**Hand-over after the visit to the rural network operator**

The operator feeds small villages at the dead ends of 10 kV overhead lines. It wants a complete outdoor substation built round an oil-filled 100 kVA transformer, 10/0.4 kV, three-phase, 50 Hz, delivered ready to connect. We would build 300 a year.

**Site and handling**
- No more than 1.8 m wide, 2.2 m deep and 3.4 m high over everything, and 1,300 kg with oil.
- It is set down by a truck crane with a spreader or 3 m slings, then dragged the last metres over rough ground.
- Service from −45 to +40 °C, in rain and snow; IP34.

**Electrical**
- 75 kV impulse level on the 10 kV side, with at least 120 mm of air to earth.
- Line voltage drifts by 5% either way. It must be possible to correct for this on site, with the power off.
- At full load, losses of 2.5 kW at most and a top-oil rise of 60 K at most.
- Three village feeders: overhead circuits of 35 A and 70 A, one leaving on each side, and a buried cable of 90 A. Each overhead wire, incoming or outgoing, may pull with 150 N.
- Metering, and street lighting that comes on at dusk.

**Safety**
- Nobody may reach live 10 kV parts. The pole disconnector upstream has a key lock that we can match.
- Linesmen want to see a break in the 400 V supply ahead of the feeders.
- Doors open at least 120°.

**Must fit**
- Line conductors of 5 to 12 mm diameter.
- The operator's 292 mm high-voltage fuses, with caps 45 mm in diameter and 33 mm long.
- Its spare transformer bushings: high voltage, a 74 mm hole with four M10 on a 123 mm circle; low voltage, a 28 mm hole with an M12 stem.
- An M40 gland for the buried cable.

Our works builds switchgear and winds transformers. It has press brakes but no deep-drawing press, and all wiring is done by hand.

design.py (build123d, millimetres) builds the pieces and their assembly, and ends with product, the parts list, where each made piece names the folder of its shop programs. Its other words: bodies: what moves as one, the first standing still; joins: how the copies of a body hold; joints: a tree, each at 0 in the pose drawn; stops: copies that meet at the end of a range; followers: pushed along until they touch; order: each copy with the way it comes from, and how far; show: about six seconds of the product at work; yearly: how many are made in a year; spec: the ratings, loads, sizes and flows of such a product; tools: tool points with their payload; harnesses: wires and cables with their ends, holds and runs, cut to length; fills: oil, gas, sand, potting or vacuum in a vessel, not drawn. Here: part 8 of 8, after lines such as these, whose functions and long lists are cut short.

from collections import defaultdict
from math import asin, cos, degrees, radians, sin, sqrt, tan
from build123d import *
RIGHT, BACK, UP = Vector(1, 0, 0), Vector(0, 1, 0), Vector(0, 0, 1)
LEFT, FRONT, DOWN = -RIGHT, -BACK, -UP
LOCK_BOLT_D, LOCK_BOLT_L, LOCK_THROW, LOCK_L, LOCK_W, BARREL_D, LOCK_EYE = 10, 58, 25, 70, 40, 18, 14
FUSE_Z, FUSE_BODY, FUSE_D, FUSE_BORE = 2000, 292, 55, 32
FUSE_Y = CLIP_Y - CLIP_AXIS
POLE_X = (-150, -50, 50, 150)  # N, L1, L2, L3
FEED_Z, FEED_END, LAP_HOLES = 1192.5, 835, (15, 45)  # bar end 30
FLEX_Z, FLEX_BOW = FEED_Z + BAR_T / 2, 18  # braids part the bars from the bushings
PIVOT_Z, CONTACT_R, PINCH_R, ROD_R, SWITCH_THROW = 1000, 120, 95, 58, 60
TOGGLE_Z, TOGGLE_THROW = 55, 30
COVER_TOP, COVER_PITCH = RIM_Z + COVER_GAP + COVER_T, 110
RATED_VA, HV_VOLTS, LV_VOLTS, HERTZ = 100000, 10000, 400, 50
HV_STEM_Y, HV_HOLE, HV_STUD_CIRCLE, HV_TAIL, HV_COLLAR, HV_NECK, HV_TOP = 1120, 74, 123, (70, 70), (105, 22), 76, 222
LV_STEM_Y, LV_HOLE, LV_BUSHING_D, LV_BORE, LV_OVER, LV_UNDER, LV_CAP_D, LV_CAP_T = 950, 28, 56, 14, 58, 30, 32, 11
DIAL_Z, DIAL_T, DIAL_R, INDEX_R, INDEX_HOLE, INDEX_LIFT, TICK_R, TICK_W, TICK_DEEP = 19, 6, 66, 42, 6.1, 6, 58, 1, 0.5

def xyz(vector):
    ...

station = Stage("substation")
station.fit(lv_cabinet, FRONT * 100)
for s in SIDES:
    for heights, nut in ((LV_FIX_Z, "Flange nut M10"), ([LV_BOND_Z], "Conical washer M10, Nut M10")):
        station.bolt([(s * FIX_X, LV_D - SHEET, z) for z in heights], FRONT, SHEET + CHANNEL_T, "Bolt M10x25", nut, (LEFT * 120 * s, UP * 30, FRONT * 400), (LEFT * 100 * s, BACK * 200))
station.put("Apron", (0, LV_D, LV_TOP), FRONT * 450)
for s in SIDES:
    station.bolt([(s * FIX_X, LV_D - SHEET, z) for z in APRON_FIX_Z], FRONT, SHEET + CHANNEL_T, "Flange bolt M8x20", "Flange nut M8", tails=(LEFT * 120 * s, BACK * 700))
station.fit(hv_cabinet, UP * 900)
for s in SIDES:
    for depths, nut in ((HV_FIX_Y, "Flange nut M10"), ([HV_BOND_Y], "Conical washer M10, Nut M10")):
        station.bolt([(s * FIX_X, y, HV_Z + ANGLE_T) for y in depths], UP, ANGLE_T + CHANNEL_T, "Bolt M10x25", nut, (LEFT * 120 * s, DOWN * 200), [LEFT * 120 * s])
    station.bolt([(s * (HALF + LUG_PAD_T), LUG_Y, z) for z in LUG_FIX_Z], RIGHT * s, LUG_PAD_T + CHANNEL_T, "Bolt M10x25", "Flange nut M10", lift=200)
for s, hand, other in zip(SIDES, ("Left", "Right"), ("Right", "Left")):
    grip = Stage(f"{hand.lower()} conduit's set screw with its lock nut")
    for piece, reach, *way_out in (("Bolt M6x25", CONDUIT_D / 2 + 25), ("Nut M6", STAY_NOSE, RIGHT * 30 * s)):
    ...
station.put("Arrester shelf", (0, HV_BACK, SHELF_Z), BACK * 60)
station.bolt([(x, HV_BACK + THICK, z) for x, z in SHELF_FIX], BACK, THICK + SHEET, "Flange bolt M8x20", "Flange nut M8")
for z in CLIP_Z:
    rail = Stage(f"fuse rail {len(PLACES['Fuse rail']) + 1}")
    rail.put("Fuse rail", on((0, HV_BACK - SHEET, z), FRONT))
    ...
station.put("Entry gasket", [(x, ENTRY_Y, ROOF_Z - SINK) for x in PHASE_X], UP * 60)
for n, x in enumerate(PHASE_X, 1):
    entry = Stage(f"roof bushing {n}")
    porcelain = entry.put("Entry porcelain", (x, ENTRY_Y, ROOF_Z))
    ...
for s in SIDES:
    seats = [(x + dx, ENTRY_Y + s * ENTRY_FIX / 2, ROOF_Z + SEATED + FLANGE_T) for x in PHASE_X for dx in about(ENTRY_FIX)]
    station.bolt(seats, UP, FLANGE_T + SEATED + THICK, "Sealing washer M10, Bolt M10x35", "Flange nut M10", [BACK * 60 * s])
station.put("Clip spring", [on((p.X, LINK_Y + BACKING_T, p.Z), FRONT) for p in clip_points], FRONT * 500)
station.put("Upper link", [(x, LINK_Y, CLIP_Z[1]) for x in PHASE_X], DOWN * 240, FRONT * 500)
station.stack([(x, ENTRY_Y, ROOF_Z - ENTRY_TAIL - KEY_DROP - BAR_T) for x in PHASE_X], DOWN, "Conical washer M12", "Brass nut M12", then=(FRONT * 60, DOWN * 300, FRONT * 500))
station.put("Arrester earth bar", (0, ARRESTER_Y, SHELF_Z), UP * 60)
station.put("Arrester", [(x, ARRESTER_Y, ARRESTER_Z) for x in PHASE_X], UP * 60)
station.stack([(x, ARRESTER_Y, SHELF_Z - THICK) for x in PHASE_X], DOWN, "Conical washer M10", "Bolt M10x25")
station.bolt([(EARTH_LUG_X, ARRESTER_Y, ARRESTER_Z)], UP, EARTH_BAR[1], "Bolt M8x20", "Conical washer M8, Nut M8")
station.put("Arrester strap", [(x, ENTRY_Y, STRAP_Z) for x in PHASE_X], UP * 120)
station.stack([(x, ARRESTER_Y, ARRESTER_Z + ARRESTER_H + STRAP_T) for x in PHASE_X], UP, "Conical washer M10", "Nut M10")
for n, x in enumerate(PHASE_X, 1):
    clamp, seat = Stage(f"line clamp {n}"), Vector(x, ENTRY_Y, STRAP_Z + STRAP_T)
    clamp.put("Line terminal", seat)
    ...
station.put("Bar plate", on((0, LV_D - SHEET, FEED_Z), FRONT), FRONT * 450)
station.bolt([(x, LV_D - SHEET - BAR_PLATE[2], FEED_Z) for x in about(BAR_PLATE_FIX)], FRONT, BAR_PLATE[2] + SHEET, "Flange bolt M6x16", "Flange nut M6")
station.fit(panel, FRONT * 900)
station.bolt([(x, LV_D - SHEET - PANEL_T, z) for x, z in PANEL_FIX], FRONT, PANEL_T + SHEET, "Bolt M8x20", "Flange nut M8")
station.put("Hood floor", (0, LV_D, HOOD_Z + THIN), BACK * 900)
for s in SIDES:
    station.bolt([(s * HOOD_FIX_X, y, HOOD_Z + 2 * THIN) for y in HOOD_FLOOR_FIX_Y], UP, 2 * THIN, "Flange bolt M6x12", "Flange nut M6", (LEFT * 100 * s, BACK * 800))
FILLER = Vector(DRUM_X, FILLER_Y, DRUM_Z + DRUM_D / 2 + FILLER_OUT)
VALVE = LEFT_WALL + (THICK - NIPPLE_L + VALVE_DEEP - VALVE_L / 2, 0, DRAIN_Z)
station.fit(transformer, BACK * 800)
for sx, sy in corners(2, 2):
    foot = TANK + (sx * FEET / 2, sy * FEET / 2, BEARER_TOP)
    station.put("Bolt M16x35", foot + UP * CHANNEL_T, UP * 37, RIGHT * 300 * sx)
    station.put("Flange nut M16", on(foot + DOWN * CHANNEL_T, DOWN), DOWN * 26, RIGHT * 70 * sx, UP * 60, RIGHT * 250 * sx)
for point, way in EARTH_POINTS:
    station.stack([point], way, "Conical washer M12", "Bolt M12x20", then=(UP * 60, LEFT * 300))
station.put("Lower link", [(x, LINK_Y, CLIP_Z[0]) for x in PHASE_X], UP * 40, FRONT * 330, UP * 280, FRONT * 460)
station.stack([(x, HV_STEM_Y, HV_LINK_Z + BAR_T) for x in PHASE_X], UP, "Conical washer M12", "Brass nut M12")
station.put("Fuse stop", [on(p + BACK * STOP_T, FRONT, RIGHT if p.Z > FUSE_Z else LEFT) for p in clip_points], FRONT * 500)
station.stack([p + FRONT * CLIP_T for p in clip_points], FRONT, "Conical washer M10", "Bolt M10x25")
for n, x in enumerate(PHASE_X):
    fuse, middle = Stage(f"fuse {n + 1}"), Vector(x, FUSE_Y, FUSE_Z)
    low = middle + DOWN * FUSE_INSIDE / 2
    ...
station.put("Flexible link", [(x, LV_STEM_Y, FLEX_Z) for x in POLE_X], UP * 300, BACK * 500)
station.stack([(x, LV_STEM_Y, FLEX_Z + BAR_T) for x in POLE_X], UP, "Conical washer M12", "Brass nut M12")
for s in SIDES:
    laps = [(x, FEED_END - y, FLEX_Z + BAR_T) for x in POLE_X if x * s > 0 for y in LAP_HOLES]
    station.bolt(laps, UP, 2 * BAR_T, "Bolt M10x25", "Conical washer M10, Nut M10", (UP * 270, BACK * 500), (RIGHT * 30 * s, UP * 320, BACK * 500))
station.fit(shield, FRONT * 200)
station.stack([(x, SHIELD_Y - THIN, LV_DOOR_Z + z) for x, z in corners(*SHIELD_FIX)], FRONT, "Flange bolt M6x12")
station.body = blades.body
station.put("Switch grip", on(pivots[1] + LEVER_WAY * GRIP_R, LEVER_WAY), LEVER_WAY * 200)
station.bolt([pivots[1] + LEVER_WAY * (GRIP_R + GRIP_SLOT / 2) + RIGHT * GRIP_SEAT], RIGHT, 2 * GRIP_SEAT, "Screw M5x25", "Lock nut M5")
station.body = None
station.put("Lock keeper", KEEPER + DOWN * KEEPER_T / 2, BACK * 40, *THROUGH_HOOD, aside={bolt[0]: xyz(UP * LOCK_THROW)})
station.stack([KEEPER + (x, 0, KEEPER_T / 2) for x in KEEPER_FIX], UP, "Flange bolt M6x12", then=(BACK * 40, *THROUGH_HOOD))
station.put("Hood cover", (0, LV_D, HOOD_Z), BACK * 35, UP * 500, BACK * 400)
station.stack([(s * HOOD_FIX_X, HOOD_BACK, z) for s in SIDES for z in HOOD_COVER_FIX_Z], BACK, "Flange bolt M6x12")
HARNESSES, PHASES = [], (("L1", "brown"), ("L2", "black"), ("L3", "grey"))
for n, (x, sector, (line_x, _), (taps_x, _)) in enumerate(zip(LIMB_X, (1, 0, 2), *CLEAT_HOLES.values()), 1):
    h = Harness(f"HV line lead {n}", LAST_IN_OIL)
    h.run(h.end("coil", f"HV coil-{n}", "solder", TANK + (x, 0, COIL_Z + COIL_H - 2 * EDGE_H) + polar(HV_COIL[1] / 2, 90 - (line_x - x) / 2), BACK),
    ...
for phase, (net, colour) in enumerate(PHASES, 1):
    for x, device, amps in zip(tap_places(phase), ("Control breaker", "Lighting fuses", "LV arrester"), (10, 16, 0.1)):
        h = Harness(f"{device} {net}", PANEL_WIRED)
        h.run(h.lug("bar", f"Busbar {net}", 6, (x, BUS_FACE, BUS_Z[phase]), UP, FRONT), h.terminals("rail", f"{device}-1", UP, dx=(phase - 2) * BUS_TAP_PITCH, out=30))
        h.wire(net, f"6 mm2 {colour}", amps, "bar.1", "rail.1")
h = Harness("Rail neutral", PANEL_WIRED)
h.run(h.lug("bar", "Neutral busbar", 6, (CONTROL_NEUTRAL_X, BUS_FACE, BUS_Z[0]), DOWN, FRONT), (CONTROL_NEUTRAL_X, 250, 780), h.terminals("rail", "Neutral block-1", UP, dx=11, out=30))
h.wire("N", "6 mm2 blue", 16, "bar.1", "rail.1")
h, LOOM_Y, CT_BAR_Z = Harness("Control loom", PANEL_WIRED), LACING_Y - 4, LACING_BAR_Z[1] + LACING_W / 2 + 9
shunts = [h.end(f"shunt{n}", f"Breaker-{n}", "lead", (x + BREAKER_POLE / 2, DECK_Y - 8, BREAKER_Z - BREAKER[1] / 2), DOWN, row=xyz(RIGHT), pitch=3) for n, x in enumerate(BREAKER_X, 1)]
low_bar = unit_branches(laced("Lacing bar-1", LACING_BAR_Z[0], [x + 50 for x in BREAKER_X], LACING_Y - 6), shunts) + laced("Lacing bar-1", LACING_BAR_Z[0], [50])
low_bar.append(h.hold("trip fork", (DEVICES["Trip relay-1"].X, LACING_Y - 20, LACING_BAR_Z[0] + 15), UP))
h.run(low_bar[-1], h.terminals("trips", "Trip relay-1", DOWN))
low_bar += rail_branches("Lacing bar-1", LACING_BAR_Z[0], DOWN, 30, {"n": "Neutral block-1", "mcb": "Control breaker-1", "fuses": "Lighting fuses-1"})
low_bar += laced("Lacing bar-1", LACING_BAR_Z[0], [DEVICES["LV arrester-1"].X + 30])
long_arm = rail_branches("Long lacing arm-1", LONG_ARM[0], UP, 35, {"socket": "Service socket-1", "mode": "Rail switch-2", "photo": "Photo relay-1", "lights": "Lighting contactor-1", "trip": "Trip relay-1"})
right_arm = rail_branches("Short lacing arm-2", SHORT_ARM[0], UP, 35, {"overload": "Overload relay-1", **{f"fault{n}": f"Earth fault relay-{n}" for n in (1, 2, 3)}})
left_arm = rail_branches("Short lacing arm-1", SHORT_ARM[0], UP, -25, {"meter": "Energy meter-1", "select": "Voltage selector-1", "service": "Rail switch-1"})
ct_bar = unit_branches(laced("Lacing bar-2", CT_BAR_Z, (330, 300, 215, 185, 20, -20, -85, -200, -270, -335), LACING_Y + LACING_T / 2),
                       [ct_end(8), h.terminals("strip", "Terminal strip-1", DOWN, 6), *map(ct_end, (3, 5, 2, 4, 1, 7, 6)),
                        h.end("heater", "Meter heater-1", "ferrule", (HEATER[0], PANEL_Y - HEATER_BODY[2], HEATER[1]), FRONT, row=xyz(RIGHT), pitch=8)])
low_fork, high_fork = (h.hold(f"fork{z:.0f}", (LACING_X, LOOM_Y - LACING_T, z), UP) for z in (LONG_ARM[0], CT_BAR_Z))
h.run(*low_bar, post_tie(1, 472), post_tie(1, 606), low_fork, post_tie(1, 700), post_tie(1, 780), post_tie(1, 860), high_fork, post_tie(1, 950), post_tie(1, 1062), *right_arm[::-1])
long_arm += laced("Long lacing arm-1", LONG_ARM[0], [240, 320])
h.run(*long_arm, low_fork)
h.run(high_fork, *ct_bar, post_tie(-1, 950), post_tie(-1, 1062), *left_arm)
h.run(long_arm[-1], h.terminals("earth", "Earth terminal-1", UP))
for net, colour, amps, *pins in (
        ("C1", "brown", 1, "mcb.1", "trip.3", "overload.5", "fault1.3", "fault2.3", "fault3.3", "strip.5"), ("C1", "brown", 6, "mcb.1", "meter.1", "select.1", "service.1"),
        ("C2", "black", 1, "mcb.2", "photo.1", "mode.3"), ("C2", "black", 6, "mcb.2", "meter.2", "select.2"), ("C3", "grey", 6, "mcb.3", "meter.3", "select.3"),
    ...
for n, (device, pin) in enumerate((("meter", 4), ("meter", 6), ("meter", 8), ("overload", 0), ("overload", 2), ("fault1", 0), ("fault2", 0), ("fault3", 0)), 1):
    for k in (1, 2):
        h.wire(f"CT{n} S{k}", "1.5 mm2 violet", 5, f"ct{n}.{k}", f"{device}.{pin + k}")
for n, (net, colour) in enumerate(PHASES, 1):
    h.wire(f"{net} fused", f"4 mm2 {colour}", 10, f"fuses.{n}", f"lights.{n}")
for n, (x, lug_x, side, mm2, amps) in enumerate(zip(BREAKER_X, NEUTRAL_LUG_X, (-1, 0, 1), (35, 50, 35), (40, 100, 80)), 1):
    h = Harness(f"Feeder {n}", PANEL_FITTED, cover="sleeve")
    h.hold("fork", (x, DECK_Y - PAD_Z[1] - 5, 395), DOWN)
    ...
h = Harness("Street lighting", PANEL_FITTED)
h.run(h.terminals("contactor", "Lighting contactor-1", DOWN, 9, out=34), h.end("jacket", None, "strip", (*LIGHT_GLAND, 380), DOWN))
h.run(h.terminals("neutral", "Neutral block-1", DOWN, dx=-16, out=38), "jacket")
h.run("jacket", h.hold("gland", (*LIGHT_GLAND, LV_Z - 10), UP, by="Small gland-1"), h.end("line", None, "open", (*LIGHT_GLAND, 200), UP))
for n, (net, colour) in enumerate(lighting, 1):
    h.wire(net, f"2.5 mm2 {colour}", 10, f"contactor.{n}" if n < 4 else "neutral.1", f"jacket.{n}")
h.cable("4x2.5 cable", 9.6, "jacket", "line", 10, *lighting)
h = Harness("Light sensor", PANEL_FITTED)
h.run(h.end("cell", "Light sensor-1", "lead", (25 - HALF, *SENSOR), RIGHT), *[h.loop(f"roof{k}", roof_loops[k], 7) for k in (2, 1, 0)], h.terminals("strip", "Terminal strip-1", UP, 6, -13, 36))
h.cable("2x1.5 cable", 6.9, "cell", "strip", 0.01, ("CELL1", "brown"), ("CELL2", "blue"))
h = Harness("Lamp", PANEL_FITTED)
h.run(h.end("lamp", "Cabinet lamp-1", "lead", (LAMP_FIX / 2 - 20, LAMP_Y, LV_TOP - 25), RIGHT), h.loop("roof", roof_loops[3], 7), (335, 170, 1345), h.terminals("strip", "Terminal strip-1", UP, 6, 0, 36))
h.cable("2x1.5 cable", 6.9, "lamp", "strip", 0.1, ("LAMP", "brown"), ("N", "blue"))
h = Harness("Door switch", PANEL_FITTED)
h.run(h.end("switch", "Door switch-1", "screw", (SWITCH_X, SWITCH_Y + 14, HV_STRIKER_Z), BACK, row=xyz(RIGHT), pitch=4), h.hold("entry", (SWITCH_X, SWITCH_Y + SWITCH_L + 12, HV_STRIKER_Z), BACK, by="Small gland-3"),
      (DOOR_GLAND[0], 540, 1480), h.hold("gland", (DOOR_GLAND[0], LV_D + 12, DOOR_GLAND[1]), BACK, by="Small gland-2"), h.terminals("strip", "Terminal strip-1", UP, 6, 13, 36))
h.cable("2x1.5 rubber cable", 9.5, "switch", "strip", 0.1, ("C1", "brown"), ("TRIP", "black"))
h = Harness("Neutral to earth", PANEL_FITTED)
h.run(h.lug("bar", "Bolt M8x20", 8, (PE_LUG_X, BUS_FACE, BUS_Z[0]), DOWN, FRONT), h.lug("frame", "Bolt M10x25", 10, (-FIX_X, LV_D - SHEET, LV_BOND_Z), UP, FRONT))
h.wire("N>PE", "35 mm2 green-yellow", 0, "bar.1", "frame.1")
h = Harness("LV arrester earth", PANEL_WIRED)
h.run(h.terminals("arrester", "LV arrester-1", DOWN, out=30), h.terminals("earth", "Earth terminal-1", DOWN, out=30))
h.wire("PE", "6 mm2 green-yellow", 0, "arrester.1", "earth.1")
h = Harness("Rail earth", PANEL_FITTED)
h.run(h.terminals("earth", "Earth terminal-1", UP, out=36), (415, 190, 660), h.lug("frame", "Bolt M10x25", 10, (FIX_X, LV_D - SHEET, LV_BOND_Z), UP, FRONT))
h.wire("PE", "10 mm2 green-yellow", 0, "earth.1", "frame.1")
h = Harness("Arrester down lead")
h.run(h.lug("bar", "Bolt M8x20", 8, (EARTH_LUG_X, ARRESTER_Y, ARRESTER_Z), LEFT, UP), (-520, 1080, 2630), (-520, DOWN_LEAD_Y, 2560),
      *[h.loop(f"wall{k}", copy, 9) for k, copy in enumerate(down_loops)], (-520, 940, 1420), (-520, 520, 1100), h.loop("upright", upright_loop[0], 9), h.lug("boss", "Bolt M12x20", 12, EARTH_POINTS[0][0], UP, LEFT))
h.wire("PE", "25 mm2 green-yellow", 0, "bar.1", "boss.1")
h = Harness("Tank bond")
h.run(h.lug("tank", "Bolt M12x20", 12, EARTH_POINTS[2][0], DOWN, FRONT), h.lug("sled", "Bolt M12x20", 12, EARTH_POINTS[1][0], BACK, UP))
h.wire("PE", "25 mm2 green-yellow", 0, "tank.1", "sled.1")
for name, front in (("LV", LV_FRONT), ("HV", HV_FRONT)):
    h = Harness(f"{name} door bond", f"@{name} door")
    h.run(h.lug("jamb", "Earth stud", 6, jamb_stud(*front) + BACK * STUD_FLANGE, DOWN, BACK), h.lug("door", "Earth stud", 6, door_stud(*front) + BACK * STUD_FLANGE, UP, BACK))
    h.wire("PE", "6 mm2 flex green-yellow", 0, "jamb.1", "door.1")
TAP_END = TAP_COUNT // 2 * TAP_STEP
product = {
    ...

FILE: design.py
    "harnesses": HARNESSES,
    "fills": [{"in": "Tank floor-1", "of": "mineral oil", "litres": 219}, *[{"in": f"Fuse tube-{n}", "of": "quartz sand", "litres": 0.227} for n in (1, 2, 3)],
              {"in": "Breather glass-1", "of": "silica gel", "litres": 0.44}, {"in": "Breather cup-1", "of": "mineral oil", "litres": 0.025}],
    "order": station.steps,
    "show": [
        {"move": {"LV latch": 90}, "seconds": 0.6},
        {"move": {"LV door": 120}, "seconds": 1.5},
        {"move": {f"feeder {n}": TOGGLE_THROW for n in (1, 2, 3)}, "seconds": 0.5},
        {"move": {"main switch": SWITCH_THROW}, "seconds": 0.9},
        {"move": {"key interlock": LOCK_THROW}, "seconds": 0.4},
        {"move": {"HV lock": LOCK_THROW}, "seconds": 0.4},
        {"move": {"HV latch": 90, "tap lock": INDEX_LIFT}, "seconds": 0.6},
        {"move": {"HV door": 120, "tap switch": TAP_END}, "seconds": 1.6},
    ],
    "spec": {
        "grams": 1028000,  # with oil
        "volts": HV_VOLTS, "amps": 5.77, "hz": HERTZ, "ka": 6.3, "bil_kv": 75, "watts_lost": 2260, "cooling": "ONAN", "ip": "IP34",
        "hot": {"Meter heater-1": 60, **{f"Trip wire-{n}": 70 for n in (1, 2, 3)}},
        "flows": [{"of": "oil", "bar": 0.2, "in": xyz(FILLER + DOWN * 30), "out": xyz(VALVE + LEFT * 13), "open": {"drain valve": 90}, "shut": {"drain valve": 0}, "bore": 12}],
        "loads": [{"in": "Tank floor-1", "bar": 0.34}, {"joint": "main switch", "newtons": 245},
                  {"on": "Insulator pin-6", "newtons": 150, "way": xyz(RIGHT)}, {"on": "Line terminal-2", "newtons": 150, "way": xyz(BACK)}],
        "swap": {"pull": xyz(FRONT), "grip": "Fuse tube-2", "live": False, "tools": False},
        "mates": [["Fuse cap-2", "HV fuse 292"], ["Fuse clip-2", "HV clips 292", xyz((0, FUSE_Y, FUSE_Z)), xyz(UP)], ["Long rail-1", "DIN rail"], ["Entry stem-2", "stud M12"],
                  ["Tank cover-1", "tank hole 24/250", [0, HV_STEM_Y, COVER_TOP], xyz(DOWN)], ["Tank cover-1", "tank hole 1/250", [POLE_X[1], LV_STEM_Y, COVER_TOP], xyz(DOWN)],
                  ["HV porcelain-2", "bushing 24/250"], ["LV upper porcelain-2", "bushing 1/250"],
                  ["Phase feed-2", "bar end 30", [POLE_X[2], FEED_END - sum(LAP_HOLES) / 2, FLEX_Z], xyz(UP)], ["LV floor-1", "gland hole M40"]],
    },
}
